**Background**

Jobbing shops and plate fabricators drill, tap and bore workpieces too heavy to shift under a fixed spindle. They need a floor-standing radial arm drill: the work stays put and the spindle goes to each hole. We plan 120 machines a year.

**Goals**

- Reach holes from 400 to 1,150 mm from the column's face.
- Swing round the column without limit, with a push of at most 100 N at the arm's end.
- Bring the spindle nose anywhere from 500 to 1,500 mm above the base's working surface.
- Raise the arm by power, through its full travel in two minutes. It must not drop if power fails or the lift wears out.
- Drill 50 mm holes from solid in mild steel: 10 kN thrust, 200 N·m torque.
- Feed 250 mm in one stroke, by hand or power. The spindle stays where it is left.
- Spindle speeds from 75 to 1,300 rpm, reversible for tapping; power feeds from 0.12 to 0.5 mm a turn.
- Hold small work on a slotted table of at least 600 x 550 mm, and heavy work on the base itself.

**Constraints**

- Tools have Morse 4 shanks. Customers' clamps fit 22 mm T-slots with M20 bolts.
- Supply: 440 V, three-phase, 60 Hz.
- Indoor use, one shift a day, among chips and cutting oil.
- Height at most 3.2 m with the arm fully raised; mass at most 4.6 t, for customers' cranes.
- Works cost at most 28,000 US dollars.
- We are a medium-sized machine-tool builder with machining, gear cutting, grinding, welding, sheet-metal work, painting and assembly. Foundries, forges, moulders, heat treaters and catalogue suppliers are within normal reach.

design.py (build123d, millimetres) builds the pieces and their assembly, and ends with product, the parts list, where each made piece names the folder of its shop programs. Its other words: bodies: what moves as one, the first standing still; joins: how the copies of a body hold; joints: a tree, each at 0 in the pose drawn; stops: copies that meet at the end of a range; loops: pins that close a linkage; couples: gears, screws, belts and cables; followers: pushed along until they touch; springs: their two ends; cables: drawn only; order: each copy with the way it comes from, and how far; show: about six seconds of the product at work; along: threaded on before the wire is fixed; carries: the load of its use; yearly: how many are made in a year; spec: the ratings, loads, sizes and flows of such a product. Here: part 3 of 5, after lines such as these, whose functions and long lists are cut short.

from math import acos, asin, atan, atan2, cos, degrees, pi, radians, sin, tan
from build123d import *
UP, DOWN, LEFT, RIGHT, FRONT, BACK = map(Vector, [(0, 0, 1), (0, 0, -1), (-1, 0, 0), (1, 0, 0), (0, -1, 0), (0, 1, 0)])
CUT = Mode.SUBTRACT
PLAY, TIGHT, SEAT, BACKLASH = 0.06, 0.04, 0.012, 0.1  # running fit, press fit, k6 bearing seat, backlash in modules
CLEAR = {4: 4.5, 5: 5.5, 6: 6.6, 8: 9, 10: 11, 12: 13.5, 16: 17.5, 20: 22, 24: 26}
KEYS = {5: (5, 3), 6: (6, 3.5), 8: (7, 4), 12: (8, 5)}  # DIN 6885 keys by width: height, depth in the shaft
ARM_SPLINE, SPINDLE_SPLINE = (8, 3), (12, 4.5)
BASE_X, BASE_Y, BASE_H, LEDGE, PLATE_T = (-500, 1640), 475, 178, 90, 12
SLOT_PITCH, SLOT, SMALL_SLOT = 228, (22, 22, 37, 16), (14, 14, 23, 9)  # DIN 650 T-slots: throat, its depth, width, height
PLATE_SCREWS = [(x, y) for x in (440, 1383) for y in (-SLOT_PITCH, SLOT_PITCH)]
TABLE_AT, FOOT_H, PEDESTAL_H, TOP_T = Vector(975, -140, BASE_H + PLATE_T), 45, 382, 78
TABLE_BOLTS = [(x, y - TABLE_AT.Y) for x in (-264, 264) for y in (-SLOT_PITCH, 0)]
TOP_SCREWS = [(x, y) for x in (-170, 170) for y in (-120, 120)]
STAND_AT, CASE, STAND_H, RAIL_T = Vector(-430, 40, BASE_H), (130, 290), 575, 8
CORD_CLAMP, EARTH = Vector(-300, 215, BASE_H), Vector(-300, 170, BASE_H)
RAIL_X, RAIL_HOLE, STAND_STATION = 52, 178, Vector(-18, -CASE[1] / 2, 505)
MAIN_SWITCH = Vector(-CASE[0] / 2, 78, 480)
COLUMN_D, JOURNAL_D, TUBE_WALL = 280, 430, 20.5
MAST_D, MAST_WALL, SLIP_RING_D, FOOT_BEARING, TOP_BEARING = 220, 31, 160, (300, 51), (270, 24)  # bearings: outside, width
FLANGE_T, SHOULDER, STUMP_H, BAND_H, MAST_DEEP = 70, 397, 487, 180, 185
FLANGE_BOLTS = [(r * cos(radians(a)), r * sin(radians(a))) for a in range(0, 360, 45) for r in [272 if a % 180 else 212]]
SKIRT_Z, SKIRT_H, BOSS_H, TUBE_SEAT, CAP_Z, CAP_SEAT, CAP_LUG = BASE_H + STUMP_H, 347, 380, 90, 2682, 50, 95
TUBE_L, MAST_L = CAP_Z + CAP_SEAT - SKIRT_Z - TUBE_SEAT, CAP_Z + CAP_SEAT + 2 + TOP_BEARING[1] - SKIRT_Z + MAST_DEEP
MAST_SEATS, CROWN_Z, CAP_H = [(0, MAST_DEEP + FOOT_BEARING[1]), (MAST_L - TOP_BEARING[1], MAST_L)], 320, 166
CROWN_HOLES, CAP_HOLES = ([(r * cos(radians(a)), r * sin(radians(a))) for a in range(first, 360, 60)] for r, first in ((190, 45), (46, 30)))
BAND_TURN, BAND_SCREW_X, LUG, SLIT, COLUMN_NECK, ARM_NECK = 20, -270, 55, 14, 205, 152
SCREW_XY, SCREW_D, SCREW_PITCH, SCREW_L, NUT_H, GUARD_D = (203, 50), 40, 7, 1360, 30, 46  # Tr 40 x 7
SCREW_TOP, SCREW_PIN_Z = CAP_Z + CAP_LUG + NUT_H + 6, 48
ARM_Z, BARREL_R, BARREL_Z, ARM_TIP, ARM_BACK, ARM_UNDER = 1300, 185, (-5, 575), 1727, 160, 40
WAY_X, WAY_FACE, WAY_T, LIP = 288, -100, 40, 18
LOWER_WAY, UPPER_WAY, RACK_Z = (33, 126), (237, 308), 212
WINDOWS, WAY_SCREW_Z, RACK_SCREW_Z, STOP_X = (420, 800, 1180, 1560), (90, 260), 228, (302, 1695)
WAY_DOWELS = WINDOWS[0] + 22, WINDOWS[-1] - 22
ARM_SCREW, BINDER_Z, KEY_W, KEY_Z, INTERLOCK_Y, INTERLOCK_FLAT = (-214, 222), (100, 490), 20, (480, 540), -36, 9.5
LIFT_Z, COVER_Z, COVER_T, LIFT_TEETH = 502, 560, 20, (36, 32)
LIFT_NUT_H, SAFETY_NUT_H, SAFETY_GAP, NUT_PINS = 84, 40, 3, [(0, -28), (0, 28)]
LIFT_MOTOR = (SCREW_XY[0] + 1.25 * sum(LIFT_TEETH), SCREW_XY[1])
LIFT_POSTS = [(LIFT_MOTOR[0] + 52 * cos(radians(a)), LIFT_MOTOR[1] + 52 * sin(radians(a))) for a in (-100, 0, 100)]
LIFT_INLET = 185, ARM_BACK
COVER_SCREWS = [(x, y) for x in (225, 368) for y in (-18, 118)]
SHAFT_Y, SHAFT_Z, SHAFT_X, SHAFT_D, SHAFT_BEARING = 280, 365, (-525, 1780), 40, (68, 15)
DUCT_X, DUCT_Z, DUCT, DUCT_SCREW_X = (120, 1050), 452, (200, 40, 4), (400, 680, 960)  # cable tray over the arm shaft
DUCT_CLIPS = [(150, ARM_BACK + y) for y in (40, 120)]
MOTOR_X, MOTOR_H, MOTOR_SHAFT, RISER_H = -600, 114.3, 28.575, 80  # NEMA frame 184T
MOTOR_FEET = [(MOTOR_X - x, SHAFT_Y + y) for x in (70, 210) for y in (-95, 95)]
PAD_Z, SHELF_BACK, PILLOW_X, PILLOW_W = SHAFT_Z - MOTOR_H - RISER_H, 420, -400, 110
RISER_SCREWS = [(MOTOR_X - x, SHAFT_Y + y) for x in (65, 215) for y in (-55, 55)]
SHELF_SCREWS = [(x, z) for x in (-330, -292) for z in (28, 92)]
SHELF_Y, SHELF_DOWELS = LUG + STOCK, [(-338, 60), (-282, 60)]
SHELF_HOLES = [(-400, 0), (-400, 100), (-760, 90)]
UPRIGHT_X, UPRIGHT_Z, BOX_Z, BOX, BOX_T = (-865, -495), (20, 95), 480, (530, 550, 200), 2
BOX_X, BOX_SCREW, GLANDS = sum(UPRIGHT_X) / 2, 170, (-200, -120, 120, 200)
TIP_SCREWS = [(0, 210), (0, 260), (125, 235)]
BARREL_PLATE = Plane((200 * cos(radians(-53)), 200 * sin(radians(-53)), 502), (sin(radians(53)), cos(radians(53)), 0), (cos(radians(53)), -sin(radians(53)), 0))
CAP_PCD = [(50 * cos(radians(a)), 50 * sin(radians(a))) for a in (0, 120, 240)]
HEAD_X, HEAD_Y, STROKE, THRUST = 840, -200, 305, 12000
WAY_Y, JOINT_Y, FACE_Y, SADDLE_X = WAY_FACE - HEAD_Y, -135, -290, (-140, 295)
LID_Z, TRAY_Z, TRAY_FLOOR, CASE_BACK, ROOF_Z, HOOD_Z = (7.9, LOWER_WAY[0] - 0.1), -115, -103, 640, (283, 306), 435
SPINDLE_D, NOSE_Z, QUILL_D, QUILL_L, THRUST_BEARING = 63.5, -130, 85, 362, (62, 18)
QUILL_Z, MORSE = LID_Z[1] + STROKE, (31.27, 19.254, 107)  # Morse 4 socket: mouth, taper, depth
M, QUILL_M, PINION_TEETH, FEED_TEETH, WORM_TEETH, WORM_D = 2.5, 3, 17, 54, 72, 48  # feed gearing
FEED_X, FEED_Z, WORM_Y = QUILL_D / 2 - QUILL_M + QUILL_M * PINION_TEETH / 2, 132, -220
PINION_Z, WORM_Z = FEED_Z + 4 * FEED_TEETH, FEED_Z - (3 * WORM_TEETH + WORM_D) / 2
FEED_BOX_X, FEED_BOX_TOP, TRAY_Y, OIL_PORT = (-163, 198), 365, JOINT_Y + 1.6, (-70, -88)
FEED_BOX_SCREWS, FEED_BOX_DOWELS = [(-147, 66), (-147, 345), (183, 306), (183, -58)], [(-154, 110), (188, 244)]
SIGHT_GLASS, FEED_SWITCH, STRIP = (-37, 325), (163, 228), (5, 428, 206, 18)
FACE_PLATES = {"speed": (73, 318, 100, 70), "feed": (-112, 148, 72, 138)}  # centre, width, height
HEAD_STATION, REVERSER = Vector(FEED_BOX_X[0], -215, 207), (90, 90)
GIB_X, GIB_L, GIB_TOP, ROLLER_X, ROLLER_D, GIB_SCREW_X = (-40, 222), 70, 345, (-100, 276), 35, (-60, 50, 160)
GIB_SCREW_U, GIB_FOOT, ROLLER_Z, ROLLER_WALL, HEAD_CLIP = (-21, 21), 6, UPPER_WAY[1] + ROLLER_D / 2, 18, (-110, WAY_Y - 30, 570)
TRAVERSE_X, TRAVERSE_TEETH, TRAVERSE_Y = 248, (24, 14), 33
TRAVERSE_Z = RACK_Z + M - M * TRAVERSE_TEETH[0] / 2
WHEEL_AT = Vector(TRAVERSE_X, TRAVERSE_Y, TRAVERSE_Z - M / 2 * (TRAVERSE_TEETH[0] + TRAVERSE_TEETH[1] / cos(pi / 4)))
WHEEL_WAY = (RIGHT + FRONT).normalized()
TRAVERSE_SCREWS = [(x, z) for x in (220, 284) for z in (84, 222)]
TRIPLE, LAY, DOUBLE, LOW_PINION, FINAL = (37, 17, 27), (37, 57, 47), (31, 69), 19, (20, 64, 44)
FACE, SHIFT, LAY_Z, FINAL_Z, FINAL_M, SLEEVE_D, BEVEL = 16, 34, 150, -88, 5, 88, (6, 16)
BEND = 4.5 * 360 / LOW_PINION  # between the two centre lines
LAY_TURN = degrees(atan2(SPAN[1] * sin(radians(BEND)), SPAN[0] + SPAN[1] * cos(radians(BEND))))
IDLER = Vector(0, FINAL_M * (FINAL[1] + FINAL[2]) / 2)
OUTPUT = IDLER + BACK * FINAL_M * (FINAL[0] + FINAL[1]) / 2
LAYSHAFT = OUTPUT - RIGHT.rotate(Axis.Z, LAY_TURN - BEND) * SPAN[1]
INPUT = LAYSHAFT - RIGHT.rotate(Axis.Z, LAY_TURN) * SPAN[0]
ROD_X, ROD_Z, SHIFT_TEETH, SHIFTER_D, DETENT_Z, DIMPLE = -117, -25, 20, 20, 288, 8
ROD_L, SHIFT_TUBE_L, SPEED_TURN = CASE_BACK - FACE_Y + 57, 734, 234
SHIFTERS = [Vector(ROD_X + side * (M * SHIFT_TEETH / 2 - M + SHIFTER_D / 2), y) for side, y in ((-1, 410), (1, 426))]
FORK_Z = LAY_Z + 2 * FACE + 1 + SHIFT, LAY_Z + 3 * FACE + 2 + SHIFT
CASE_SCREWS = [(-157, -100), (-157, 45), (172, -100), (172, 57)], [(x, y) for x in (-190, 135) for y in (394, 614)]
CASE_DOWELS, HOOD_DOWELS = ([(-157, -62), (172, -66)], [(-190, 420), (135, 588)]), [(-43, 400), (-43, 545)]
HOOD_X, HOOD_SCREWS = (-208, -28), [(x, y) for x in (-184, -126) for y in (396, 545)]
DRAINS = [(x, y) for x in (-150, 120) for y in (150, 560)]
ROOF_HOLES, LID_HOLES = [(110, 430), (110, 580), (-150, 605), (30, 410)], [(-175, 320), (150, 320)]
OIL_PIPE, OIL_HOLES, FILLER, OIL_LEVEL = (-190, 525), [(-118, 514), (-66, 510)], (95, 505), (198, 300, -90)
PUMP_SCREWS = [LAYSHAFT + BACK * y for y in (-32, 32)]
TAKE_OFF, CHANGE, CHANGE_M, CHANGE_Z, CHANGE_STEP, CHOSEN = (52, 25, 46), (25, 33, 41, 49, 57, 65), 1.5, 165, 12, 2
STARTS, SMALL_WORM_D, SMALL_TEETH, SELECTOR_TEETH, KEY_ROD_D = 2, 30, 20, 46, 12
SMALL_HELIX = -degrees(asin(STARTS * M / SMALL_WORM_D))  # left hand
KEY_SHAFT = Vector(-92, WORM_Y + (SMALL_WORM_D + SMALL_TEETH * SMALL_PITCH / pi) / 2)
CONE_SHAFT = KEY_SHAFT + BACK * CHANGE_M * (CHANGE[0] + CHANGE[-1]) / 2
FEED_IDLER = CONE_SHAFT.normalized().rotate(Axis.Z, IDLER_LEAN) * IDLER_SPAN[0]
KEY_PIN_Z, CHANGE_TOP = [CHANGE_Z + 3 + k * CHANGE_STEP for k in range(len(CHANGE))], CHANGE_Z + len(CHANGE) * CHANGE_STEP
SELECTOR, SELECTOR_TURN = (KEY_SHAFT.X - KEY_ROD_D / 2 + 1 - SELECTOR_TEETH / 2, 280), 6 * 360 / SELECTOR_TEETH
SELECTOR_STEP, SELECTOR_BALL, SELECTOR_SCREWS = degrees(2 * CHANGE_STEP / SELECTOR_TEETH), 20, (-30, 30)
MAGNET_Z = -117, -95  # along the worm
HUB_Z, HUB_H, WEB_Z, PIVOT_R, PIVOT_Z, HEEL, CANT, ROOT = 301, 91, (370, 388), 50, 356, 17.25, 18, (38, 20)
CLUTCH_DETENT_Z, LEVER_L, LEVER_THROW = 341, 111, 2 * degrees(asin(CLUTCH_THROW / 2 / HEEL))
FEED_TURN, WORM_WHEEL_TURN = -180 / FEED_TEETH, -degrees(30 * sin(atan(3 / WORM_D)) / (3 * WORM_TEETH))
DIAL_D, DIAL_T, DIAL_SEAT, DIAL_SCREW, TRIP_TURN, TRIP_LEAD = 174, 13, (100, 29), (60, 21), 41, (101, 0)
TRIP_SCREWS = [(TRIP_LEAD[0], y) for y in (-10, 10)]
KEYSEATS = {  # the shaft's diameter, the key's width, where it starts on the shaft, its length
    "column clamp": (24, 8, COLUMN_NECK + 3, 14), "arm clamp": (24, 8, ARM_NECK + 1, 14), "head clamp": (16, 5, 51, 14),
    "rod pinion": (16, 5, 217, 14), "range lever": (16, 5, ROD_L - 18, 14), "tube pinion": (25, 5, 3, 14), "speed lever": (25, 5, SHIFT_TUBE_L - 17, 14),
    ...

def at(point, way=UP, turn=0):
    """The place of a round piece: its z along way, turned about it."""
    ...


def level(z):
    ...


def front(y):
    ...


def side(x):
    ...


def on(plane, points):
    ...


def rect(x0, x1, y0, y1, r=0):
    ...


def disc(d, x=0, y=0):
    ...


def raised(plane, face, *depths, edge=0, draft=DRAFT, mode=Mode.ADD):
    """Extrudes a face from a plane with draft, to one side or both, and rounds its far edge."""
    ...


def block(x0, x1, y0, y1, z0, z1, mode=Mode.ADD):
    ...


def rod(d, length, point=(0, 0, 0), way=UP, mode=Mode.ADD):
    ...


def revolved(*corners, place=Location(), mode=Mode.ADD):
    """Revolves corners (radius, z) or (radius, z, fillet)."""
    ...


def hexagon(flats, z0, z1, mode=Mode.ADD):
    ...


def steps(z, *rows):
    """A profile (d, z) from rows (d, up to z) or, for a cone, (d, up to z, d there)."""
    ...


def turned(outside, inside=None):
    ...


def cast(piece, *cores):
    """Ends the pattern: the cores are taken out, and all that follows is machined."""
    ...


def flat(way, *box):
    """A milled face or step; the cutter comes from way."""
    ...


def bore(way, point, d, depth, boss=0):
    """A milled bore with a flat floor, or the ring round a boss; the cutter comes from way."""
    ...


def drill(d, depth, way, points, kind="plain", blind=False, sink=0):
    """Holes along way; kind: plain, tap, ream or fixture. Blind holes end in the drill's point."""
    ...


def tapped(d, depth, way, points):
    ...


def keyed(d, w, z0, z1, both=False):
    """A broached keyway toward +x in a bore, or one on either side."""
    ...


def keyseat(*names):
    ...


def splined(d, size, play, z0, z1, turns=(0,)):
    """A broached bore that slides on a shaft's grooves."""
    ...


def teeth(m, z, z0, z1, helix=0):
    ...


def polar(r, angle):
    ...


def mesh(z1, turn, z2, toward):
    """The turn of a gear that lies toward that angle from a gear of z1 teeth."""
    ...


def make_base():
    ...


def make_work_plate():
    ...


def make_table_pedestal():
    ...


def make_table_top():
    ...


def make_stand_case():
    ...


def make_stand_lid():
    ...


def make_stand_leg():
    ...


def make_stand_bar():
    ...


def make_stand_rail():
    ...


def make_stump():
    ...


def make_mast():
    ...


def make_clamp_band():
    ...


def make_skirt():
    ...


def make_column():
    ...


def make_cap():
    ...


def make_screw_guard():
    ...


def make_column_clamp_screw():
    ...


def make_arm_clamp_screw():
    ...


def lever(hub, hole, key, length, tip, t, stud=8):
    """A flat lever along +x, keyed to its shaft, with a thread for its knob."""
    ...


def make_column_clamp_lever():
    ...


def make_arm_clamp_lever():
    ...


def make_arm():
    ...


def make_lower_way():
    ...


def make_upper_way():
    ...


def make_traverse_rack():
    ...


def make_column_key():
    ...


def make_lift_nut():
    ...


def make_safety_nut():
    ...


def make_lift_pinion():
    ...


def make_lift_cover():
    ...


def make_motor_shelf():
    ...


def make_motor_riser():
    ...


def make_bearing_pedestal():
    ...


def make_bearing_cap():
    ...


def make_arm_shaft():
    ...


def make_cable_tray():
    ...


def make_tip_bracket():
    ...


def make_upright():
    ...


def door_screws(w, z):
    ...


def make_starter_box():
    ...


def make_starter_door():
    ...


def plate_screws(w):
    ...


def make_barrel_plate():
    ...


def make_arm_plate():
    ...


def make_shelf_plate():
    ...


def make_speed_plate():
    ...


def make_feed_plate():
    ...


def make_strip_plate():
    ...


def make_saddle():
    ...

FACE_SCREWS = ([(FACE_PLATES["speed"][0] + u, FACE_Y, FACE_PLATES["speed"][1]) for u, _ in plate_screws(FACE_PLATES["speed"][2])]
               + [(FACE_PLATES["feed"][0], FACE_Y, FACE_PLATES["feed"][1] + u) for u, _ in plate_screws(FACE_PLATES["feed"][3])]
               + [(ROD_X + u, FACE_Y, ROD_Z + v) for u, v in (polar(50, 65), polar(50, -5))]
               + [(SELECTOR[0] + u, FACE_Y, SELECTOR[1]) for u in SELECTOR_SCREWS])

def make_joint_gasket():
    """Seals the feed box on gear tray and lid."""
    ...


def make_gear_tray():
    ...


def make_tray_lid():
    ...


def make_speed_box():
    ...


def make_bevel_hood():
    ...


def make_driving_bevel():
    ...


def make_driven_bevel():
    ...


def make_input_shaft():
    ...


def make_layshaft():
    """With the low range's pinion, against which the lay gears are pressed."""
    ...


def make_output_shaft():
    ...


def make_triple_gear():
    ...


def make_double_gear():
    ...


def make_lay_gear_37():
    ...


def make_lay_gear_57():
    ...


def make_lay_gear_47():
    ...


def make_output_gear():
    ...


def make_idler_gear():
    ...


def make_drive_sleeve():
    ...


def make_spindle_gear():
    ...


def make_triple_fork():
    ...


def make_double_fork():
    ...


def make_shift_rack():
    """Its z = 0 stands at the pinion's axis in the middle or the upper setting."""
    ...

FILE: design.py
def handwheel(d, rim, hole, key, handle=False):
    r = (d - rim) / 2
    with BuildPart() as p:
        Torus(r, rim / 2)
        raised(level(0), disc(52), 17, -17, edge=4)
        for angle in range(0, 360, 90):
            loft([Rot(0, 0, angle) * side(x).location * Face(Wire.make_ellipse(w, 0.5 * w)) for x, w in ((18, 15), (r, 10))])
        if handle:
            raised(level(0), disc(26, -r), rim / 2 + 3, -rim / 2 - 3)
        cast(p)
        drill(hole, 34, DOWN, [(0, 0, 17)], "ream")
        keyed(hole, key, -17, 17)
        if handle:
            drill(10, rim + 6, DOWN, [(-r, 0, rim / 2 + 3)], "tap")
    return p.part


def make_feed_wheel():
    return handwheel(170, 20, 25 - PLAY - TIGHT, 8)


def make_traverse_wheel():
    return handwheel(222, 22, 20 - PLAY - TIGHT, 6, True)


def make_traverse_block():
    with BuildPart() as p:
        block(209, 304, -25, WAY_Y - 30, 72, 234)
        bore(BACK, (TRAVERSE_X, WAY_Y - 30, TRAVERSE_Z), 70, 52.2)
        drill(58, 104, -WHEEL_WAY, [WHEEL_AT + WHEEL_WAY * 90], "ream", blind=True)
        tapped(16, 28, FRONT, [(TRAVERSE_X, 17.8, TRAVERSE_Z)])
        drill(CLEAR[8], 95, BACK, on(front(-25), TRAVERSE_SCREWS))
    return p.part


def make_traverse_sleeve():
    with BuildPart() as p:
        turned(steps(32, (58 + TIGHT, 92), (74, 104), (74, 160, 46)), steps(32, (20, 160)))
    return p.part


def make_traverse_pinion():
    z = TRAVERSE_TEETH[1]
    with BuildPart() as p:  # meshes across at 45 degrees
        turned(steps(-10, (M * (z / cos(pi / 4) + 2), 10), (30, 31.8), (20 - PLAY, 194.2)))
        teeth(M, z, -10, 10, 45)
        keyseat("traverse wheel")
    return p.part


def make_traverse_gear():
    with BuildPart() as p:
        turned(steps(0, (M * (TRAVERSE_TEETH[0] + 2), 109.8)), steps(0, (20 + PLAY, 109.8)))
        teeth(M, TRAVERSE_TEETH[0], 0, 109.8)
    return p.part

def make_upper_gib():
    z = UPPER_WAY[1]
    with BuildPart() as p:  # hooks behind the way's lip
        block(-GIB_L / 2, GIB_L / 2, 0, WAY_T + 20, z - LIP, GIB_TOP)
        flat(DOWN, -GIB_L, GIB_L, -60, WAY_T + PLAY, z - LIP, z + 0.3)
        drill(CLEAR[10], WAY_T + 20, FRONT, [(u, WAY_T + 20, GIB_TOP - 18) for u in GIB_SCREW_U], sink=22.5)
        drill(16, GIB_TOP - z, DOWN, [(0, WAY_T / 2, GIB_TOP)], "tap")
    return p.part


def make_lower_gib():
    z0, z1, y = LID_Z[1] - GIB_FOOT, LOWER_WAY[0] + LIP, WAY_Y + WAY_T
    with BuildPart() as p:  # bears under and behind the lower way
        block(-130, 180, WAY_Y + 0.5, y + 20.5, z0, z1)
        flat(UP, -220, 270, WAY_Y - 60, y + PLAY, LOWER_WAY[0] - PLAY, z1 + 5)
        drill(8, z1 - z0, UP, [(x, y + 10, z0) for x in GIB_SCREW_X], "tap")
    return p.part


def make_head_clamp_screw():
    with BuildPart() as p:
        turned(steps(0, (12, 4), (16, 44), (24, 50), (16 + TIGHT, 66)))
        keyseat("head clamp")
    return p.part


def make_head_clamp_lever():
    return lever(36, 16, 5, 150, 18, 16)


def make_reversing_lever():
    return lever(36, 14, 5, 250, 16, 15)


# ---- Bought parts

def cap_screw(d, length):
    head = {4: 7, 5: 8.5, 6: 10, 8: 13, 10: 16, 12: 18, 16: 24}[d]
    with BuildPart() as p:
        revolved((0, -length), (d / 2 - 0.6, -length), (d / 2, 0.6 - length), (d / 2, 0), (head / 2, 0), (head / 2, 0.9 * d), (0.44 * head, d), (0, d))
        hexagon(0.8 * d, 0.45 * d, d, CUT)
    return p.part


def hex_screw(d, length):
    flats, high = {8: (13, 5.3), 10: (16, 6.4), 20: (30, 12.5)}[d]
    with BuildPart() as p:
        rod(d, length, way=DOWN)
        hexagon(flats, 0, high)
    return p.part


def sunk_screw(d, length):
    with BuildPart() as p:
        revolved((0, -length), (d / 2, -length), (d / 2, -0.62 * d), (1.12 * d, 0), (0, 0))
        hexagon(0.62 * d, -0.4 * d, 0, CUT)
    return p.part


def button_screw(d, length, head):
    with BuildPart() as p:
        revolved((0, -length), (d / 2, -length), (d / 2, 0), (head / 2, 0), (head / 2, 0.08 * d), (0.2 * head, 0.55 * d), (0, 0.55 * d))
    return p.part


def set_screw(d, length):
    with BuildPart() as p:
        rod(d, length, way=DOWN)
        hexagon(d / 2, -0.45 * d, 0, CUT)
    return p.part


def ring(bore_d, outside, width):
    with BuildPart() as p:
        extrude(disc(outside) - disc(bore_d), width, UP)
    return p.part


def circlip(groove, outside, thick):
    with BuildPart() as p:
        extrude(disc(outside) - disc(groove) - rect(0, outside, -3, 3), thick, UP)
    return p.part


def dowel(d, length):
    r = (d + SEAT) / 2
    return spun((0, 0), (0.8 * r, 0), (r, 0.1 * d), (r, length - 0.1 * d), (0.8 * r, length), (0, length))


def key(w, length):
    """A round-ended parallel key along z, which stands on x = 0."""
    with BuildPart() as p:
        with BuildSketch(Plane((0, 0, length / 2), UP, RIGHT)):
            SlotOverall(length, w)
        extrude(amount=KEYS[w][0])
    return p.part


def ball_plunger(d, length, ball):
    """Its body; z = 0 is the face that the ball rides on."""
    return spun((ball / 2 + 0.1, 0.5), (d / 2, 0.5), (d / 2, length), (0, length), (0, length - 4), (ball / 2 + 0.1, length - 4))


def roller_stud():
    with BuildPart() as p:
        revolved((0, -32.5), (8, -32.5), (8, 0), (13, 0), (13, 1), (9, 1), (9, 19.2), (13, 19.2), (13, 21), (0, 21))
        rod(20 - 0.02, 14, (1, 0, 0), DOWN)
    return p.part


def lift_screw():
    with BuildPart() as p:
        rod(SCREW_D, SCREW_L)
        rod(10, SCREW_D, (0, -SCREW_D / 2, SCREW_L - SCREW_TOP + CAP_Z + SCREW_PIN_Z), BACK, CUT)
    return p.part


def bearing(bore_d, outside, width):
    """Inner and outer ring."""
    race = bore_d + 0.32 * (outside - bore_d)
    return ring(bore_d, race, width), ring(race + 0.6, outside, width)


def taper_bearing(bore_d, outside, width):
    """Cone and cup; the cone's back lies on z = 0."""
    big, small = ((bore_d + k * (outside - bore_d)) / 2 for k in (0.65, 0.3))
    return spun((bore_d / 2, 0), (big, 0), (small, width), (bore_d / 2, width)), spun((big + 0.02, 0), (outside / 2, 0), (outside / 2, width), (small + 0.02, width))


def hex_nut(d, flats, high):
    with BuildPart() as p:
        hexagon(flats, 0, high)
        rod(d, high, mode=CUT)
    return p.part


def t_nut(d):
    with BuildPart() as p:  # DIN 508; z = 0 is the roof of the slot's undercut
        block(-17.5, 17.5, -17.5, 17.5, -14, 0)
        block(-17.5, 17.5, -10.8, 10.8, 0, 14)
        rod(d, 28, (0, 0, -14), mode=CUT)
    return p.part


def spun(*corners):
    with BuildPart() as p:
        revolved(*corners)
    return p.part


def ball_knob():
    with BuildPart() as p:
        with Locations((0, 0, 14)):
            Sphere(17)
        split(bisect_by=Plane.XY)
        rod(8, 14, way=DOWN)
    return p.part


def keyed_stub(d, w, z0, z1, *more):
    """The shaft of a bought unit, with its key from z0 to z1 and an M6 thread in its end."""
    with BuildPart() as p:
        revolved(*[(size / 2, z) for size, z in [(0, z0)] + steps(z0, (d, z1), *more)], (0, more[-1][1]))
        block(0, d / 2 + KEYS[w][0] - KEYS[w][1] - 0.3, -w / 2, w / 2, z0 + 1, z1 - 1)
        rod(6, 14, (0, 0, z0), mode=CUT)
    return p.part


def main_motor():
    """Its z points away from the shaft, its x up."""
    with BuildPart() as p:
        revolved((20, 0), (42, 0), (48, 22), (100, 42, 30), (113, 70), (113, 95), (108, 100), (108, 255), (113, 260), (113, 300), (104, 335, 30), (0, 345), (0, 60), (20, 60))
        add([Pos(*polar(113, angle), z) * Solid.make_cylinder(13, 42) for angle in (40, 110, 250, 320) for z in (58, 275)])
        for y in (-95, 95):
            block(-MOTOR_H, 10 - MOTOR_H, y - 22, y + 22, 50, 230)
            block(8 - MOTOR_H, -60, y * 0.72 - 9, y * 0.72 + 9, 90, 190)
        raised(front(-95), rect(-55, 55, 130, 240, 10), 62, edge=8)  # terminal box
        block(60, 104, -78, -30, 165, 235)  # rating plate
        drill(CLEAR[10], 10, RIGHT, [(-MOTOR_H, y - SHAFT_Y, MOTOR_X - x) for x, y in MOTOR_FEET])
        add([Rot(0, 0, angle) * Solid.make_box(12, 5, 45, Plane((104, -2.5, 102))) for angle in range(-140, 141, 10)])  # cooling ribs
    return p.part


def coupling():
    with BuildPart() as p:
        turned(steps(0, (84, 22), (122, 46), (116, 54), (122, 78), (84, 105)))
        splined(SHAFT_D - TIGHT - PLAY, ARM_SPLINE, PLAY, 0, 55, (0, 180))
        rod(MOTOR_SHAFT - TIGHT, 50, (0, 0, 55), mode=CUT)
        keyed(MOTOR_SHAFT, 8, 55, 105)
    return p.part


def lift_motor():
    with BuildPart() as p:
        revolved((0, -330), (52, -330, 10), (56, -130), (45, -125), (45, -2), (14, -2), (14, -30), (0, -30))
        for x, y in LIFT_POSTS:
            rod(20, 12, (x - LIFT_MOTOR[0], y - LIFT_MOTOR[1], -14))
            rod(15, COVER_Z - LIFT_Z + 2, (x - LIFT_MOTOR[0], y - LIFT_MOTOR[1], -2))
            rod(8, 20, (x - LIFT_MOTOR[0], y - LIFT_MOTOR[1], COVER_Z - LIFT_Z), DOWN, CUT)
    return p.part


def clutch_magnet():
    """Its z points to the right, its x up."""
    wall, (z0, z1) = WORM_Y - FACE_Y - 16, MAGNET_Z
    with BuildPart() as p:
        rod(76, z1 - z0, (0, 0, z0))
        block(-58, 58, wall - 4, wall, z0, z1)
        block(-15, 15, 30, wall - 2, z0, z1)
        rod(30.2, z1 - z0, (0, 0, z0), mode=CUT)
        drill(CLEAR[6], 4, FRONT, [(x, wall, (z0 + z1) / 2) for x in (-50, 50)])
    return p.part


def clutch_rotor():
    z0, z1 = MAGNET_Z
    with BuildPart() as p:
        turned(steps(-165, (28, z0 - 20), (76, z0 - 0.2), (30, z1)), steps(-165, (17, z1)))
        keyed(17, 5, z0 - 20, z1)
    return p.part


def oil_pump():
    with BuildPart() as p:
        raised(level(0), rect(-21, 21, -39, 39, 12), 4, draft=0)
        rod(42, 50)
        rod(10.2, 20, mode=CUT)
        drill(CLEAR[6], 4, UP, [point - LAYSHAFT for point in PUMP_SCREWS])
    return p.part


def trip_switch():
    with BuildPart() as p:
        block(92, 110, -15, 15, 0, 14)
        rod(5.1, 12, (92, 0, 1 + DIAL_T / 2), RIGHT, CUT)
        drill(CLEAR[4], 14, UP, on(level(0), TRIP_SCREWS))
    return p.part


def door_seal():
    with BuildPart() as p:
        w, h = BOX[0] / 2 - 0.2, BOX[1] / 2 - 0.2
        extrude(rect(-w, w, -h, h) - rect(12 - w, w - 12, 12 - h, h - 12), 4.5, UP)
    return p.part


def starter_panel():
    with BuildPart() as p:
        block(-205, 205, -200, 200, 0, 3)
        for x0, x1, y0, y1, high in ((-150, 150, 70, 180, 120), (-150, 150, -50, 50, 110), (-150, 150, -180, -90, 60)):
            block(x0, x1, y0, y1, 3, high)
        drill(CLEAR[6], 3, UP, [(x - BOX_X, y, 0) for x in UPRIGHT_X for y in (-BOX_SCREW, BOX_SCREW)])
    return p.part


def cord_clamp():
    with BuildPart() as p:
        block(-28, 10, -9, 9, 0, 2)
        rod(24, 18, (-26, -9, 12), BACK)
        rod(20, 18, (-26, -9, 12), BACK, CUT)
        drill(CLEAR[8], 2, UP, [(0, 0, 0)])
    return p.part


def station(w, h, deep, screws, to):
    """A push-button box that faces +z; its screws pass through it along to."""
    with BuildPart() as p:
        raised(level(0), rect(-w / 2, w / 2, -h / 2, h / 2, 6), deep, draft=0)
        drill(CLEAR[5], max(w, deep), to, screws)
    return p.part


def main_switch():
    with BuildPart() as p:
        add(station(84, 120, 72, [(0, y, 72) for y in (-50, 50)], DOWN))
        rod(12, 14, (0, 0, 72), DOWN, CUT)
    return p.part


def switch(d, neck=16):
    with BuildPart() as p:
        revolved((0, -neck - 22), (9, -neck - 22), (9, -neck), (10, -neck), (10, 0), (d / 2, 0), (d / 2, 4, 1), (6, 4), (6, -10), (0, -10))
    return p.part


def switch_lever(length, grip):
    with BuildPart() as p:
        revolved((0, -9), (5.9, -9), (5.9, 4.2), (12, 4.2), (12, 26, 4), (0, 26))
        revolved((0, 0), (4, 0), (4, length - 2.5 * grip), (grip / 2, length - grip / 2, grip / 2), (0, length), place=at((0, 0, 18), RIGHT))
    return p.part


def reverser():
    with BuildPart() as p:
        raised(level(0), rect(-28, 28, -45, 45, 8), 4, draft=0)
        rod(56, 28)
        rod(16.2, 20, (0, 0, 8), mode=CUT)
        drill(CLEAR[6], 4, UP, [(0, y, 0) for y in (-36, 36)])
    return p.part


def chuck():
    mouth, taper, _ = MORSE
    with BuildPart() as p:
        revolved((0, 100), (mouth / 2 - 50 / taper, 100), (mouth / 2 + 2 / taper, -4), (33, -4), (36, -8), (36, -58), (33, -64), (27, -64), (27, -88), (19, -99), (9, -99), (9, -70), (0, -70))
        for angle in (0, 120, 240):
            add(Rot(0, 0, angle) * Solid.make_box(8, 5, 32, Plane((3, -2.5, -102))))
            rod(8, 10, (*polar(20, angle + 60), -76), RIGHT.rotate(Axis.Z, angle + 60), CUT)
    return p.part


# ---- Places

ARM, HEAD = Pos(0, 0, ARM_Z), Pos(HEAD_X, HEAD_Y, ARM_Z)
BAND = Pos(0, 0, BASE_H + SHOULDER + BAND_H / 2) * Rot(0, 0, BAND_TURN)
OUTPUT_TURN = LAY_TURN - BEND + 180
IDLER_TURN = mesh(FINAL[0], OUTPUT_TURN, FINAL[1], -90)
SPINDLE_TURN = mesh(FINAL[1], IDLER_TURN, FINAL[2], -90)
SHAFT_TURN, SMALL_TURN = -LAY_TURN - 180 / BEVEL[1], -degrees(16 * sin(radians(SMALL_HELIX)) / (M * SMALL_TEETH))
WHEEL_TURN = 180 / TRAVERSE_TEETH[1] - degrees(20 * sin(pi / 4) / (M * TRAVERSE_TEETH[1]))


def on_shaft(x):
    return ARM * at((x, SHAFT_Y, SHAFT_Z), LEFT, SHAFT_TURN)


def upright(point, z, turn=0):
    return HEAD * Pos(point.X, point.Y, z) * Rot(0, 0, turn)


def facing(x, z, y=FACE_Y, turn=0):
    return HEAD * at((x, y, z), FRONT, turn)


def toward(a, b):
    return degrees(atan2(b.Y - a.Y, b.X - a.X))


SPINDLE = Vector()
TAKE_OFF_TURN = mesh(TAKE_OFF[0], SPINDLE_TURN, TAKE_OFF[1], toward(SPINDLE, FEED_IDLER))
COLUMN_CLAMP = BAND * at((BAND_SCREW_X, -LUG, 0), FRONT)
ARM_CLAMP = ARM * at((ARM_SCREW[0], -LUG, ARM_SCREW[1]), FRONT, 5)
INTERLOCK = ARM * at((ARM_SCREW[0] - INTERLOCK_FLAT - 0.3, INTERLOCK_Y, ARM_SCREW[1]), LEFT)
HEAD_CLAMP = HEAD * at((GIB_X[1], WAY_Y + WAY_T / 2, UPPER_WAY[1]), UP, -74)
RANGE, SPEED = facing(ROD_X, ROD_Z, FACE_Y - 24.3, 90), facing(ROD_X, ROD_Z, FACE_Y - 4, SPEED_TURN)
SHIFT_ROD, SHIFT_TUBE = facing(ROD_X, ROD_Z, CASE_BACK + 12, 90), facing(ROD_X, ROD_Z, SHIFTERS[0].Y + 10, SPEED_TURN)
FIRST, SECOND, THIRD = upright(INPUT, LID_Z[1] - 15, LAY_TURN), upright(LAYSHAFT, LID_Z[1] - 15, LAY_TURN), upright(OUTPUT, FINAL_Z - 19, OUTPUT_TURN)
SLEEVE, PUMP, REVERSE = upright(SPINDLE, FINAL_Z, SPINDLE_TURN), HEAD * at(LAYSHAFT + UP * LID_Z[0], DOWN), HEAD * at((*REVERSER, TRAY_Z), DOWN)
FEED, PINION, SELECT = facing(FEED_X, FEED_Z, 0, FEED_TURN), facing(FEED_X, PINION_Z, 0), facing(*SELECTOR, 0, SELECTOR_TURN)
CONE, KEYED, KEY_ROD = upright(CONE_SHAFT, 0, 90), upright(KEY_SHAFT, 0, 90), upright(KEY_SHAFT, KEY_PIN_Z[CHOSEN], 90)
WORM, WHEEL = HEAD * at((FEED_X, WORM_Y, WORM_Z), RIGHT), HEAD * at(WHEEL_AT, WHEEL_WAY, WHEEL_TURN)
HUB, BOX_AT = FEED * Pos(0, 0, HUB_Z), ARM * at((BOX_X, SHELF_BACK + 30, BOX_Z), BACK)
DIAL, TRIP = HUB * Rot(0, 0, -60), facing(FEED_X, FEED_Z, FACE_Y - 10, TRIP_TURN)
DIAL_CLAMP = DIAL * Rot(0, 0, DIAL_SCREW[0]) * at(((DIAL_SEAT[0] - PLAY) / 2, 0, DIAL_SCREW[1]), RIGHT)
TRIP_DOG, TRIP_PLUNGER = DIAL * Rot(0, 0, TRIP_TURN - 180) * at((DIAL_D / 2, 0, DIAL_T / 2), RIGHT), TRIP * at((DIAL_D / 2 + 1.5, 0, 1 + DIAL_T / 2), RIGHT)
STAND, BUTTONS = Pos(STAND_AT), HEAD * at(HEAD_STATION + (-33, 30, 0), FRONT)
ISOLATOR, DOOR = STAND * at(MAIN_SWITCH, LEFT, 90), BOX_AT * at((0, 0, BOX[2] + 5), DOWN)
ROOTS = [FEED * Rot(0, 0, a) * at((0, PIVOT_R, PIVOT_Z), RIGHT, CANT - 90) for a in (0, 180)]
LEVERS = [root * at((ROOT[0], 0, 0), RIGHT) for root in ROOTS]
ROLLERS = [HEAD * at((x, WAY_Y, ROLLER_Z), BACK) for x in ROLLER_X]
DETENTS = [HEAD * at((s.X, s.Y - SHIFTER_D / 2, DETENT_Z), FRONT) for s in SHIFTERS] + [FEED * at((35, 0, CLUTCH_DETENT_Z), RIGHT)]
SELECTOR_DETENT = SELECT * Pos(SELECTOR_BALL, 0, 2 - FACE_Y)
PLATES = [ARM * BARREL_PLATE.location, ARM * at((375, -35, 165), FRONT), ARM * at((-872, LUG, 118), FRONT), facing(*STRIP[:2], FACE_Y + 6),
          facing(*FACE_PLATES["speed"][:2]), facing(*FACE_PLATES["feed"][:2], turn=90)]
BOX_BEARINGS = ([upright(p, z) for p in (INPUT, LAYSHAFT, OUTPUT) for z in (LID_Z[1] - 15, ROOF_Z[0])]
                + [upright(OUTPUT, FINAL_Z - 19), upright(IDLER, FINAL_Z - 2), upright(IDLER, FINAL_Z + 13)])
CAPS = [ARM * at((PILLOW_X + PILLOW_W / 2, SHAFT_Y, SHAFT_Z), RIGHT), HEAD * at((HOOD_X[1], INPUT.Y, SHAFT_Z), RIGHT)]

CLIPS = [Pos(CORD_CLAMP), *(ARM * at((*xy, DUCT_Z + DUCT[2]), UP, -90) for xy in DUCT_CLIPS), HEAD * at(HEAD_CLIP, BACK)]
SHAFT_ENDS = [PINION * at((0, 0, -WAY_Y - 0.2), DOWN), FEED * at((0, 0, -JOINT_Y - 50.2), DOWN), FEED * Pos(0, 0, WEB_Z[1])]
STUB_ENDS = [ARM * Pos(*LIFT_MOTOR, LIFT_Z + 25), REVERSE * Pos(0, 0, 45)]


def knob(place, length, t):
    return place * at((length, 0, t / 2), RIGHT)


def each(places, piece):
    return [place * piece for place in places]


def pointing(frame, way, points):
    return [frame * at(p, way) for p in points]


def seated(*seats):
    """The places of keys, from (place of the shaft, name of the seat)."""
    return [shaft * Pos(d / 2 - KEYS[w][1], 0, z) for shaft, name in seats for d, w, z, _ in [KEYSEATS[name]]]


def changing(k):
    """The places of a change gear on the cone shaft and on the key shaft."""
    return CONE * Pos(0, 0, CHANGE_TOP - (k + 1) * CHANGE_STEP), KEYED * Pos(0, 0, CHANGE_Z + k * CHANGE_STEP)


if __name__ == "__main__":
    floor, top = Location(), Pos(TABLE_AT)
    top_ring, ring_6205, ring_6008, ring_3010, ring_61916 = (bearing(*b) for b in [(MAST_D, *TOP_BEARING), (25, 52, 15), (SHAFT_D, *SHAFT_BEARING), (50, 80, 23), (80, 110, 16)])
    foot_ring, ring_32907 = taper_bearing(MAST_D, *FOOT_BEARING), taper_bearing(35, 55, 14)
    shaft_bearings = [on_shaft(PILLOW_X + PILLOW_W / 2), on_shaft(SHAFT_X[1])]
    sleeve_bearings = [upright(SPINDLE, z) for z in (FINAL_Z - 20, LID_Z[0])]
    quill_top, slip_ring = HEAD * at((0, 0, QUILL_Z + QUILL_L), DOWN), Pos(0, 0, SKIRT_Z - MAST_DEEP + MAST_L - 30)
    button = spun((0, 0), (16, 0), (16, 6), (12, 6), (12, 14, 3), (0, 14))
    stand_buttons = STAND * at(STAND_STATION, FRONT)
    plug = spun((0, 0), (5.3, 0), (5.3, 7), (4, 10), (0, 10))
    assembly = Compound(children=[
        floor * make_base(),  # Base-1
        Pos(0, 0, BASE_H) * make_work_plate(),  # Work plate-1
        *each(pointing(floor, UP, on(level(BASE_H - SLOT[1]), PLATE_SCREWS)), t_nut(12)),  # T nut M12
        *each(pointing(floor, UP, on(level(TABLE_AT.Z), PLATE_SCREWS)), sunk_screw(12, 45)),  # Plate screw
        *each(CLIPS, cord_clamp()),  # Cord clamp
        *each([clip * Pos(0, 0, 2) for clip in CLIPS], hex_screw(8, 12)),  # Clamp screw
        Pos(EARTH) * ring(8.4, 15, 0.8),  # Earth washer-1
        Pos(EARTH + UP * 0.8) * hex_screw(8, 12),  # Earth stud-1
        top * make_table_pedestal(),  # Table pedestal-1
        top * Pos(0, 0, PEDESTAL_H) * make_table_top(),  # Table top-1
        *each(pointing(top, DOWN, on(level(PEDESTAL_H - 28), TOP_SCREWS)), cap_screw(12, 45)),  # Screw M12x45
        *each(pointing(top, UP, on(level(-PLATE_T - SLOT[1]), TABLE_BOLTS)), t_nut(20)),  # T nut M20
        *each(pointing(top, UP, on(level(FOOT_H), TABLE_BOLTS)), hex_screw(20, 90)),  # Table bolt
        STAND * make_stand_case(),  # Stand case-1
        STAND * Pos(0, 0, STAND_H) * make_stand_lid(),  # Stand lid-1
        *each([STAND * at((u * (CASE[0] / 2 + 4), v * (CASE[1] / 2 + 4), RAIL_T), UP, a) for u, v, a in ((-1, -1, 0), (1, -1, 90), (1, 1, 180), (-1, 1, 270))], make_stand_leg()),  # Stand leg
        STAND * at((-CASE[0] / 2, -CASE[1] / 2 - 6.5, 434), RIGHT) * make_stand_bar(),  # Stand bar-1
        *each([STAND * Pos(u * RAIL_X, 0) for u in (-1, 1)], make_stand_rail()),  # Stand rail
        *each([STAND * Pos(u * RAIL_X, v * RAIL_HOLE, RAIL_T) for u in (-1, 1) for v in (-1, 1)], hex_screw(10, 25)),  # Stand bolt
        stand_buttons * station(56, 116, 28, [(0, y, 28) for y in (-48, 48)], DOWN),  # Lift station-1
        *each([stand_buttons * Pos(0, y, 28) for y in (-20, 20)], button),  # Lift button
        *each([stand_buttons * Pos(0, y, 28) for y in (-48, 48)], cap_screw(5, 35)),  # Screw M5x35
        ISOLATOR * main_switch(),  # Main switch-1
        ISOLATOR * Pos(0, 0, 68) * switch_lever(45, 16),  # Main switch handle-1
        *each([ISOLATOR * Pos(0, y, 72) for y in (-50, 50)], cap_screw(5, 80)),  # Switch screw
        Pos(0, 0, BASE_H) * make_stump(),  # Stump-1
        *each(pointing(floor, UP, on(level(BASE_H + FLANGE_T), FLANGE_BOLTS)), hex_screw(20, 100)),  # Bolt M20x100
        Pos(0, 0, SKIRT_Z - MAST_DEEP) * make_mast(),  # Mast-1
        BAND * make_clamp_band(),  # Clamp band-1
        BAND * at((243, 0, 40 - BAND_H / 2), RIGHT) * set_screw(12, 40),  # Band screw-1
        COLUMN_CLAMP * make_column_clamp_screw(),  # Column clamp screw-1
        COLUMN_CLAMP * Pos(0, 0, COLUMN_NECK) * make_column_clamp_lever(),  # Column clamp lever-1
        *each([knob(COLUMN_CLAMP * Pos(0, 0, COLUMN_NECK), 290, 20)], spun((0, -16), (6, -16), (6, 0), (13, 0), (13, 16, 5), (6, 30, 15), (16, 88, 50), (9, 112, 8), (0, 114))),  # Lever handle
        Pos(0, 0, SKIRT_Z) * foot_ring[0],  # Foot bearing inner-1
        Pos(0, 0, SKIRT_Z) * foot_ring[1],  # Foot bearing outer-1
        Pos(0, 0, SKIRT_Z) * make_skirt(),  # Skirt-1
        Pos(0, 0, SKIRT_Z + TUBE_SEAT) * make_column(),  # Column-1
        Pos(0, 0, CAP_Z + CAP_SEAT + 2) * top_ring[0],  # Top bearing inner-1
        Pos(0, 0, CAP_Z + CAP_SEAT + 2) * top_ring[1],  # Top bearing outer-1
        slip_ring * ring(60, SLIP_RING_D, 30),  # Slip ring stator-1
        slip_ring * spun((0, 0), (29.8, 0), (29.8, 30.2), (48, 30.2), (48, 85), (10 + SEAT, 85), (10 + SEAT, 120), (0, 120)),  # Slip ring rotor-1
        Pos(0, 0, CAP_Z) * make_cap(),  # Cap-1
        at((0, -COLUMN_D / 2 - 30, CAP_Z + 25), FRONT) * set_screw(12, 30),  # Cap screw-1
        *each(pointing(floor, DOWN, on(level(SKIRT_Z + CROWN_Z + 1.5), CROWN_HOLES) + on(level(CAP_Z + CAP_H), CAP_HOLES)), plug),  # Hole plug
        Pos(*SCREW_XY, SKIRT_Z + BOSS_H - 40) * make_screw_guard(),  # Screw guard-1
        Pos(*SCREW_XY, SCREW_TOP - SCREW_L) * lift_screw(),  # Lift screw-1
        at((SCREW_XY[0], SCREW_XY[1] + 38, CAP_Z + SCREW_PIN_Z), FRONT) * dowel(10, 70),  # Screw pin-1
        *each([Pos(*SCREW_XY, z) for z in (CAP_Z - NUT_H, CAP_Z + CAP_LUG)], hex_nut(SCREW_D, 55, NUT_H)),  # Screw nut
        ARM * make_arm(),  # Arm-1
        ARM * at((WAY_X, WAY_FACE + WAY_T / 2, sum(LOWER_WAY) / 2), RIGHT, 180) * make_lower_way(),  # Lower way-1
        ARM * at((WAY_X, WAY_FACE + WAY_T / 2, sum(UPPER_WAY) / 2), RIGHT, 180) * make_upper_way(),  # Upper way-1
        *each(pointing(ARM, BACK, [(x, -15, z) for x in WINDOWS for z in WAY_SCREW_Z]), cap_screw(12, 70)),  # Way screw
        *each(pointing(ARM, FRONT, [(x, -28, z) for x in WAY_DOWELS for z in WAY_SCREW_Z] + on(front(LUG + 20), SHELF_DOWELS)), dowel(10, 50)),  # Dowel 10x50
        ARM * at((WAY_X, WAY_FACE + WAY_T / 2 + 1.5, (RACK_Z + UPPER_WAY[0]) / 2), RIGHT, 180) * make_traverse_rack(),  # Traverse rack-1
        *each(pointing(ARM, BACK, [(x, -15, RACK_SCREW_Z) for x in WINDOWS[1:3]]), cap_screw(8, 70)),  # Rack screw
        *each(pointing(ARM, FRONT, [(x, WAY_FACE + 3, RACK_SCREW_Z) for x in STOP_X]), cap_screw(8, 50)),  # Stop screw
        ARM * Pos(0, COLUMN_D / 2 + 1, 0) * make_column_key(),  # Column key-1
        *each(pointing(ARM, BACK, [(0, BARREL_R, z) for z in KEY_Z]), cap_screw(8, 50)),  # Key screw
        *each(pointing(ARM, FRONT, [(ARM_SCREW[0], -LUG, z) for z in BINDER_Z]), hex_screw(20, 100)),  # Bolt M20x100
        ARM_CLAMP * make_arm_clamp_screw(),  # Arm clamp screw-1
        ARM_CLAMP * Pos(0, 0, ARM_NECK) * make_arm_clamp_lever(),  # Arm clamp lever-1
        INTERLOCK * spun((2.6, 4), (6, 4), (6, 27), (9, 27), (9, 55), (0, 55), (0, 20), (2.6, 20)),  # Interlock switch-1
        INTERLOCK * spun((0, 0), (2.5, 0), (2.5, 17), (0, 17)),  # Interlock plunger-1
        ARM * Pos(*SCREW_XY, LIFT_Z) * make_lift_nut(),  # Lift nut-1
        *each([ARM * Pos(*SCREW_XY, LIFT_Z - 16) * Pos(*xy) for xy in NUT_PINS], dowel(6, 30)),  # Nut pin
        ARM * Pos(*SCREW_XY, LIFT_Z - SAFETY_GAP - SAFETY_NUT_H) * make_safety_nut(),  # Safety nut-1
        ARM * Pos(*SCREW_XY, COVER_Z + COVER_T + 0.4) * circlip(52, 66, 2),  # Nut circlip-1
        ARM * Pos(*SCREW_XY, COVER_Z - 13) * ring(55, 78, 8),  # Thrust bearing shaft washer-1
        ARM * Pos(*SCREW_XY, COVER_Z - 5) * ring(57, 78, 8),  # Thrust bearing housing washer-1
        ARM * Pos(0, 0, COVER_Z) * make_lift_cover(),  # Lift cover-1
        *each(pointing(ARM, UP, on(level(COVER_Z + COVER_T), COVER_SCREWS)), cap_screw(12, 45)),  # Screw M12x45
        ARM * Pos(*LIFT_MOTOR, LIFT_Z) * lift_motor(),  # Lift motor-1
        ARM * at((*LIFT_MOTOR, LIFT_Z), DOWN, -mesh(LIFT_TEETH[0], 0, LIFT_TEETH[1], 0)) * keyed_stub(20, 6, -24.8, 0, (27.8, 28)),  # Lift motor shaft-1
        ARM * at((*LIFT_MOTOR, LIFT_Z), UP, mesh(LIFT_TEETH[0], 0, LIFT_TEETH[1], 0)) * make_lift_pinion(),  # Lift pinion-1
        *each(pointing(ARM, UP, on(level(COVER_Z + COVER_T), LIFT_POSTS)), cap_screw(8, 35)),  # Screw M8x35
        ARM * make_motor_shelf(),  # Motor shelf-1
        *each(pointing(ARM, BACK, on(front(LUG + 20), SHELF_SCREWS)), cap_screw(16, 45)),  # Shelf screw
        ARM * at((0, SHAFT_Y, PAD_Z + RISER_H / 2), RIGHT) * make_motor_riser(),  # Motor riser-1
        *each(pointing(ARM, UP, on(level(PAD_Z + 10), RISER_SCREWS)), cap_screw(12, 30)),  # Riser screw
        ARM * at((MOTOR_X, SHAFT_Y, SHAFT_Z), LEFT) * main_motor(),  # Main motor-1
        on_shaft(MOTOR_X) * keyed_stub(MOTOR_SHAFT, 8, -70, -4, (39.8, 58)),  # Main motor shaft-1
        *each(pointing(ARM, UP, on(level(SHAFT_Z - MOTOR_H + 10), MOTOR_FEET)), hex_screw(10, 20)),  # Motor bolt
        on_shaft(SHAFT_X[0] + 55) * coupling(),  # Coupling-1
        ARM * Pos(PILLOW_X, SHAFT_Y, SHAFT_Z) * make_bearing_pedestal(),  # Bearing pedestal-1
        *each(pointing(ARM, UP, [(PILLOW_X, SHAFT_Y + v, PAD_Z + 24) for v in (-112, 112)]), cap_screw(12, 45)),  # Screw M12x45
        *each(CAPS, make_bearing_cap()),  # Bearing cap
        *each([cap * Pos(*xy, 10) for cap in CAPS for xy in CAP_PCD], cap_screw(6, 20)),  # Screw M6x20
        on_shaft(SHAFT_X[1]) * make_arm_shaft(),  # Arm shaft-1
        *each(shaft_bearings, ring_6008[0]),  # Shaft bearing inner
        *each(shaft_bearings, ring_6008[1]),  # Shaft bearing outer
        ARM * at((ARM_TIP, 0, 0), RIGHT) * make_tip_bracket(),  # Tip bracket-1
        *each(pointing(ARM, RIGHT, on(side(ARM_TIP + 22), TIP_SCREWS)), cap_screw(10, 35)),  # Screw M10x35
        ARM * at((0, ARM_BACK + DUCT[0] / 2, DUCT_Z), RIGHT, -90) * make_cable_tray(),  # Cable tray-1
        *each(pointing(ARM, BACK, [(x, ARM_BACK + DUCT[2], DUCT_Z + 22) for x in DUCT_SCREW_X]), cap_screw(8, 20)),  # Tray screw
        *each([ARM * Pos(x, SHELF_BACK + 15, 0) for x in UPRIGHT_X], make_upright()),  # Upright
        *each(pointing(ARM, BACK, [(x, SHELF_BACK + 4, z) for x in UPRIGHT_X for z in UPRIGHT_Z]), cap_screw(10, 25)),  # Upright screw
        BOX_AT * make_starter_box(),  # Starter box-1
        *each([*(BOX_AT * at((BOX[0] / 2, y, 100), RIGHT) for y in GLANDS), ARM * at((*LIFT_INLET, 120), BACK)],
              spun((10, -8), (14 + TIGHT, -8), (14 + TIGHT, 0), (19, 0), (19, 6), (15, 22), (10, 22))),  # Cable gland
        BOX_AT * Pos(0, 0, BOX_T) * starter_panel(),  # Starter panel-1
        *each([BOX_AT * Pos(x - BOX_X, y, BOX_T + 3) for x in UPRIGHT_X for y in (-BOX_SCREW, BOX_SCREW)], cap_screw(6, 12)),  # Screw M6x12
        DOOR * make_starter_door(),  # Starter door-1
        DOOR * Pos(0, 0, BOX_T) * door_seal(),  # Door seal-1
        DOOR * Pos(-200, 0, BOX_T) * spun((0, 0), (4, 0), (4, 1), (3, 1), (3, 4), (5.5, 4), (5.5, 9), (3, 9), (3, 12), (0, 12)),  # Door stud-1
        *each([BOX_AT * at(p, -to) for p, to in door_screws(BOX[0] + 2 * BOX_T + 0.4, BOX[2] - 12)], spun((0, -13), (0.5, -13), (2.4, -9.2), (2.4, 0), (4.55, 0), (4.55, 2.3), (3, 4), (0, 4))),  # Door screw
        PLATES[0] * make_barrel_plate(),  # Barrel plate-1
        PLATES[1] * make_arm_plate(),  # Arm plate-1
        PLATES[2] * make_shelf_plate(),  # Shelf plate-1
        PLATES[3] * make_strip_plate(),  # Strip plate-1
        PLATES[4] * make_speed_plate(),  # Speed plate-1
        PLATES[5] * make_feed_plate(),  # Feed plate-1
        *each([place * Pos(*xy, 1.5) for place, w in zip(PLATES, (104, 100, 80, STRIP[2])) for xy in plate_screws(w)], button_screw(4, 8, 7.6)),  # Plate stud

        *each([facing(x, z, y - t) for (x, y, z), t in zip(FACE_SCREWS, [1.5] * 6 + [2, 2])], button_screw(4, 8, 7.6)),  # Plate stud
        HEAD * make_saddle(),  # Saddle-1
        *each([HEAD * Pos(x, WAY_Y, 0) for x in GIB_X], make_upper_gib()),  # Upper gib
        *each(pointing(HEAD, BACK, [(x + u, WAY_Y + WAY_T + 20, GIB_TOP - 18) for x in GIB_X for u in GIB_SCREW_U]), sunk_screw(10, 80)),  # Gib screw
        HEAD * make_lower_gib(),  # Lower gib-1
        *each(pointing(HEAD, DOWN, [(x, WAY_Y + WAY_T + 10, LID_Z[0]) for x in GIB_SCREW_X]), cap_screw(8, 40)),  # Screw M8x40
        *each(ROLLERS, roller_stud()),  # Roller stud
        *each([r * at((0, 0, -ROLLER_WALL), DOWN) for r in ROLLERS], hex_nut(16, 24, 8)),  # Roller nut
        *each([r * Pos(0, 0, 1.1) for r in ROLLERS], ring(18.2, ROLLER_D, 18)),  # Roller
        HEAD_CLAMP * make_head_clamp_screw(),  # Head clamp screw-1
        HEAD_CLAMP * Pos(0, 0, 50) * make_head_clamp_lever(),  # Head clamp lever-1
        HEAD * make_gear_tray(),  # Gear tray-1
        *each(pointing(HEAD, DOWN, on(level(TRAY_Z), DRAINS)), set_screw(10, 10)),  # Drain plug
        HEAD * at(OIL_LEVEL, RIGHT) * spun((0, -12), (8, -12), (8, 0), (11, 0), (11, 6), (0, 6)),  # Level window-1
        facing(0, 0, TRAY_Y) * make_joint_gasket(),  # Joint gasket-1
        HEAD * Pos(0, 0, LID_Z[0]) * make_tray_lid(),  # Tray lid-1
        *each(pointing(HEAD, DOWN, on(level(TRAY_Z), CASE_SCREWS[0] + CASE_SCREWS[1])), cap_screw(10, 170)),  # Case screw
        *each(pointing(HEAD, UP, on(level(sum(LID_Z) / 2 - 25), sum(CASE_DOWELS, []))), dowel(8, 50)),  # Dowel 8x50
        *each(pointing(HEAD, UP, on(level(ROOF_Z[1] - 15), HOOD_DOWELS)) + pointing(HEAD, FRONT, on(front(JOINT_Y + 15), FEED_BOX_DOWELS)), dowel(8, 30)),  # Dowel 8x30
        *each(pointing(HEAD, DOWN, on(level(ROOF_Z[1] - 1), ROOF_HOLES) + on(level(LID_Z[1]), LID_HOLES)), plug),  # Hole plug
        HEAD * Pos(*FILLER, ROOF_Z[1] - 1) * hex_screw(20, 16),  # Filler plug-1
        *each(pointing(ARM, BACK, on(front(LUG), SHELF_HOLES)), plug),  # Hole plug
        PUMP * oil_pump(),  # Oil pump-1
        PUMP * spun((0, -24), (5 + TIGHT / 2, -24), (5 + TIGHT / 2, 18), (0, 18)),  # Oil pump shaft-1
        *each(pointing(HEAD, DOWN, [p + UP * (LID_Z[0] - 4) for p in PUMP_SCREWS]), cap_screw(6, 12)),  # Pump screw
        HEAD * make_speed_box(),  # Speed box-1
        HEAD * make_bevel_hood(),  # Bevel hood-1
        *each(pointing(HEAD, UP, on(level(HOOD_Z), HOOD_SCREWS)), cap_screw(8, 150)),  # Screw M8x150
        on_shaft(HEAD_X + INPUT.X) * make_driving_bevel(),  # Driving bevel-1
        on_shaft(HEAD_X + HOOD_X[1]) * ring_3010[0],  # Bevel bearing inner-1
        on_shaft(HEAD_X + HOOD_X[1]) * ring_3010[1],  # Bevel bearing outer-1
        upright(INPUT, SHAFT_Z, LAY_TURN) * make_driven_bevel(),  # Driven bevel-1
        FIRST * make_input_shaft(),  # Input shaft-1
        upright(INPUT, LAY_Z - FACE - 1 - SHIFT, LAY_TURN) * make_triple_gear(),  # Triple gear-1
        SECOND * make_layshaft(),  # Layshaft-1
        upright(LAYSHAFT, LAY_Z - FACE - 1, LAY_TURN) * make_lay_gear_37(),  # Lay gear 37-1
        upright(LAYSHAFT, LAY_Z, LAY_TURN) * make_lay_gear_57(),  # Lay gear 57-1
        upright(LAYSHAFT, LAY_Z + FACE + 1, LAY_TURN) * make_lay_gear_47(),  # Lay gear 47-1
        THIRD * make_output_shaft(),  # Output shaft-1
        upright(OUTPUT, LAY_Z, OUTPUT_TURN) * make_double_gear(),  # Double gear-1
        upright(OUTPUT, FINAL_Z, OUTPUT_TURN) * make_output_gear(),  # Output gear-1
        *each([upright(INPUT, ROOF_Z[0] - 16), upright(OUTPUT, FORK_Z[1] + 16)], ring(25, 33, 16)),  # Collar
        facing(ROD_X, ROD_Z, FACE_Y + 32.3) * ring(25 - PLAY - TIGHT, 33, 16),  # Tube collar-1
        facing(ROD_X, ROD_Z, CASE_BACK + 10.2) * ring(16 - PLAY - TIGHT, 26, 10),  # Rod collar-1
        *each(BOX_BEARINGS, ring_6205[0]),  # Box bearing inner
        *each(BOX_BEARINGS, ring_6205[1]),  # Box bearing outer
        upright(IDLER, FINAL_Z - 2, IDLER_TURN) * make_idler_gear(),  # Idler gear-1
        upright(IDLER, FINAL_Z - 5) * ring(25.2, 33, 3),  # Idler washer-1
        upright(IDLER, TRAY_Z + 4) * dowel(25, 140),  # Idler pin-1
        SLEEVE * make_drive_sleeve(),  # Drive sleeve-1
        SLEEVE * make_spindle_gear(),  # Spindle gear-1
        *each(sleeve_bearings, ring_61916[0]),  # Sleeve bearing inner
        *each(sleeve_bearings, ring_61916[1]),  # Sleeve bearing outer
        *each([upright(s, ROD_Z, a) for s, a in zip(SHIFTERS, (0, 180))], make_shift_rack()),  # Shift rack
        upright(SHIFTERS[0], FORK_Z[0] + 0.1, toward(SHIFTERS[0], INPUT)) * make_triple_fork(),  # Triple fork-1
        upright(SHIFTERS[1], FORK_Z[1] + 0.1, toward(SHIFTERS[1], OUTPUT)) * make_double_fork(),  # Double fork-1
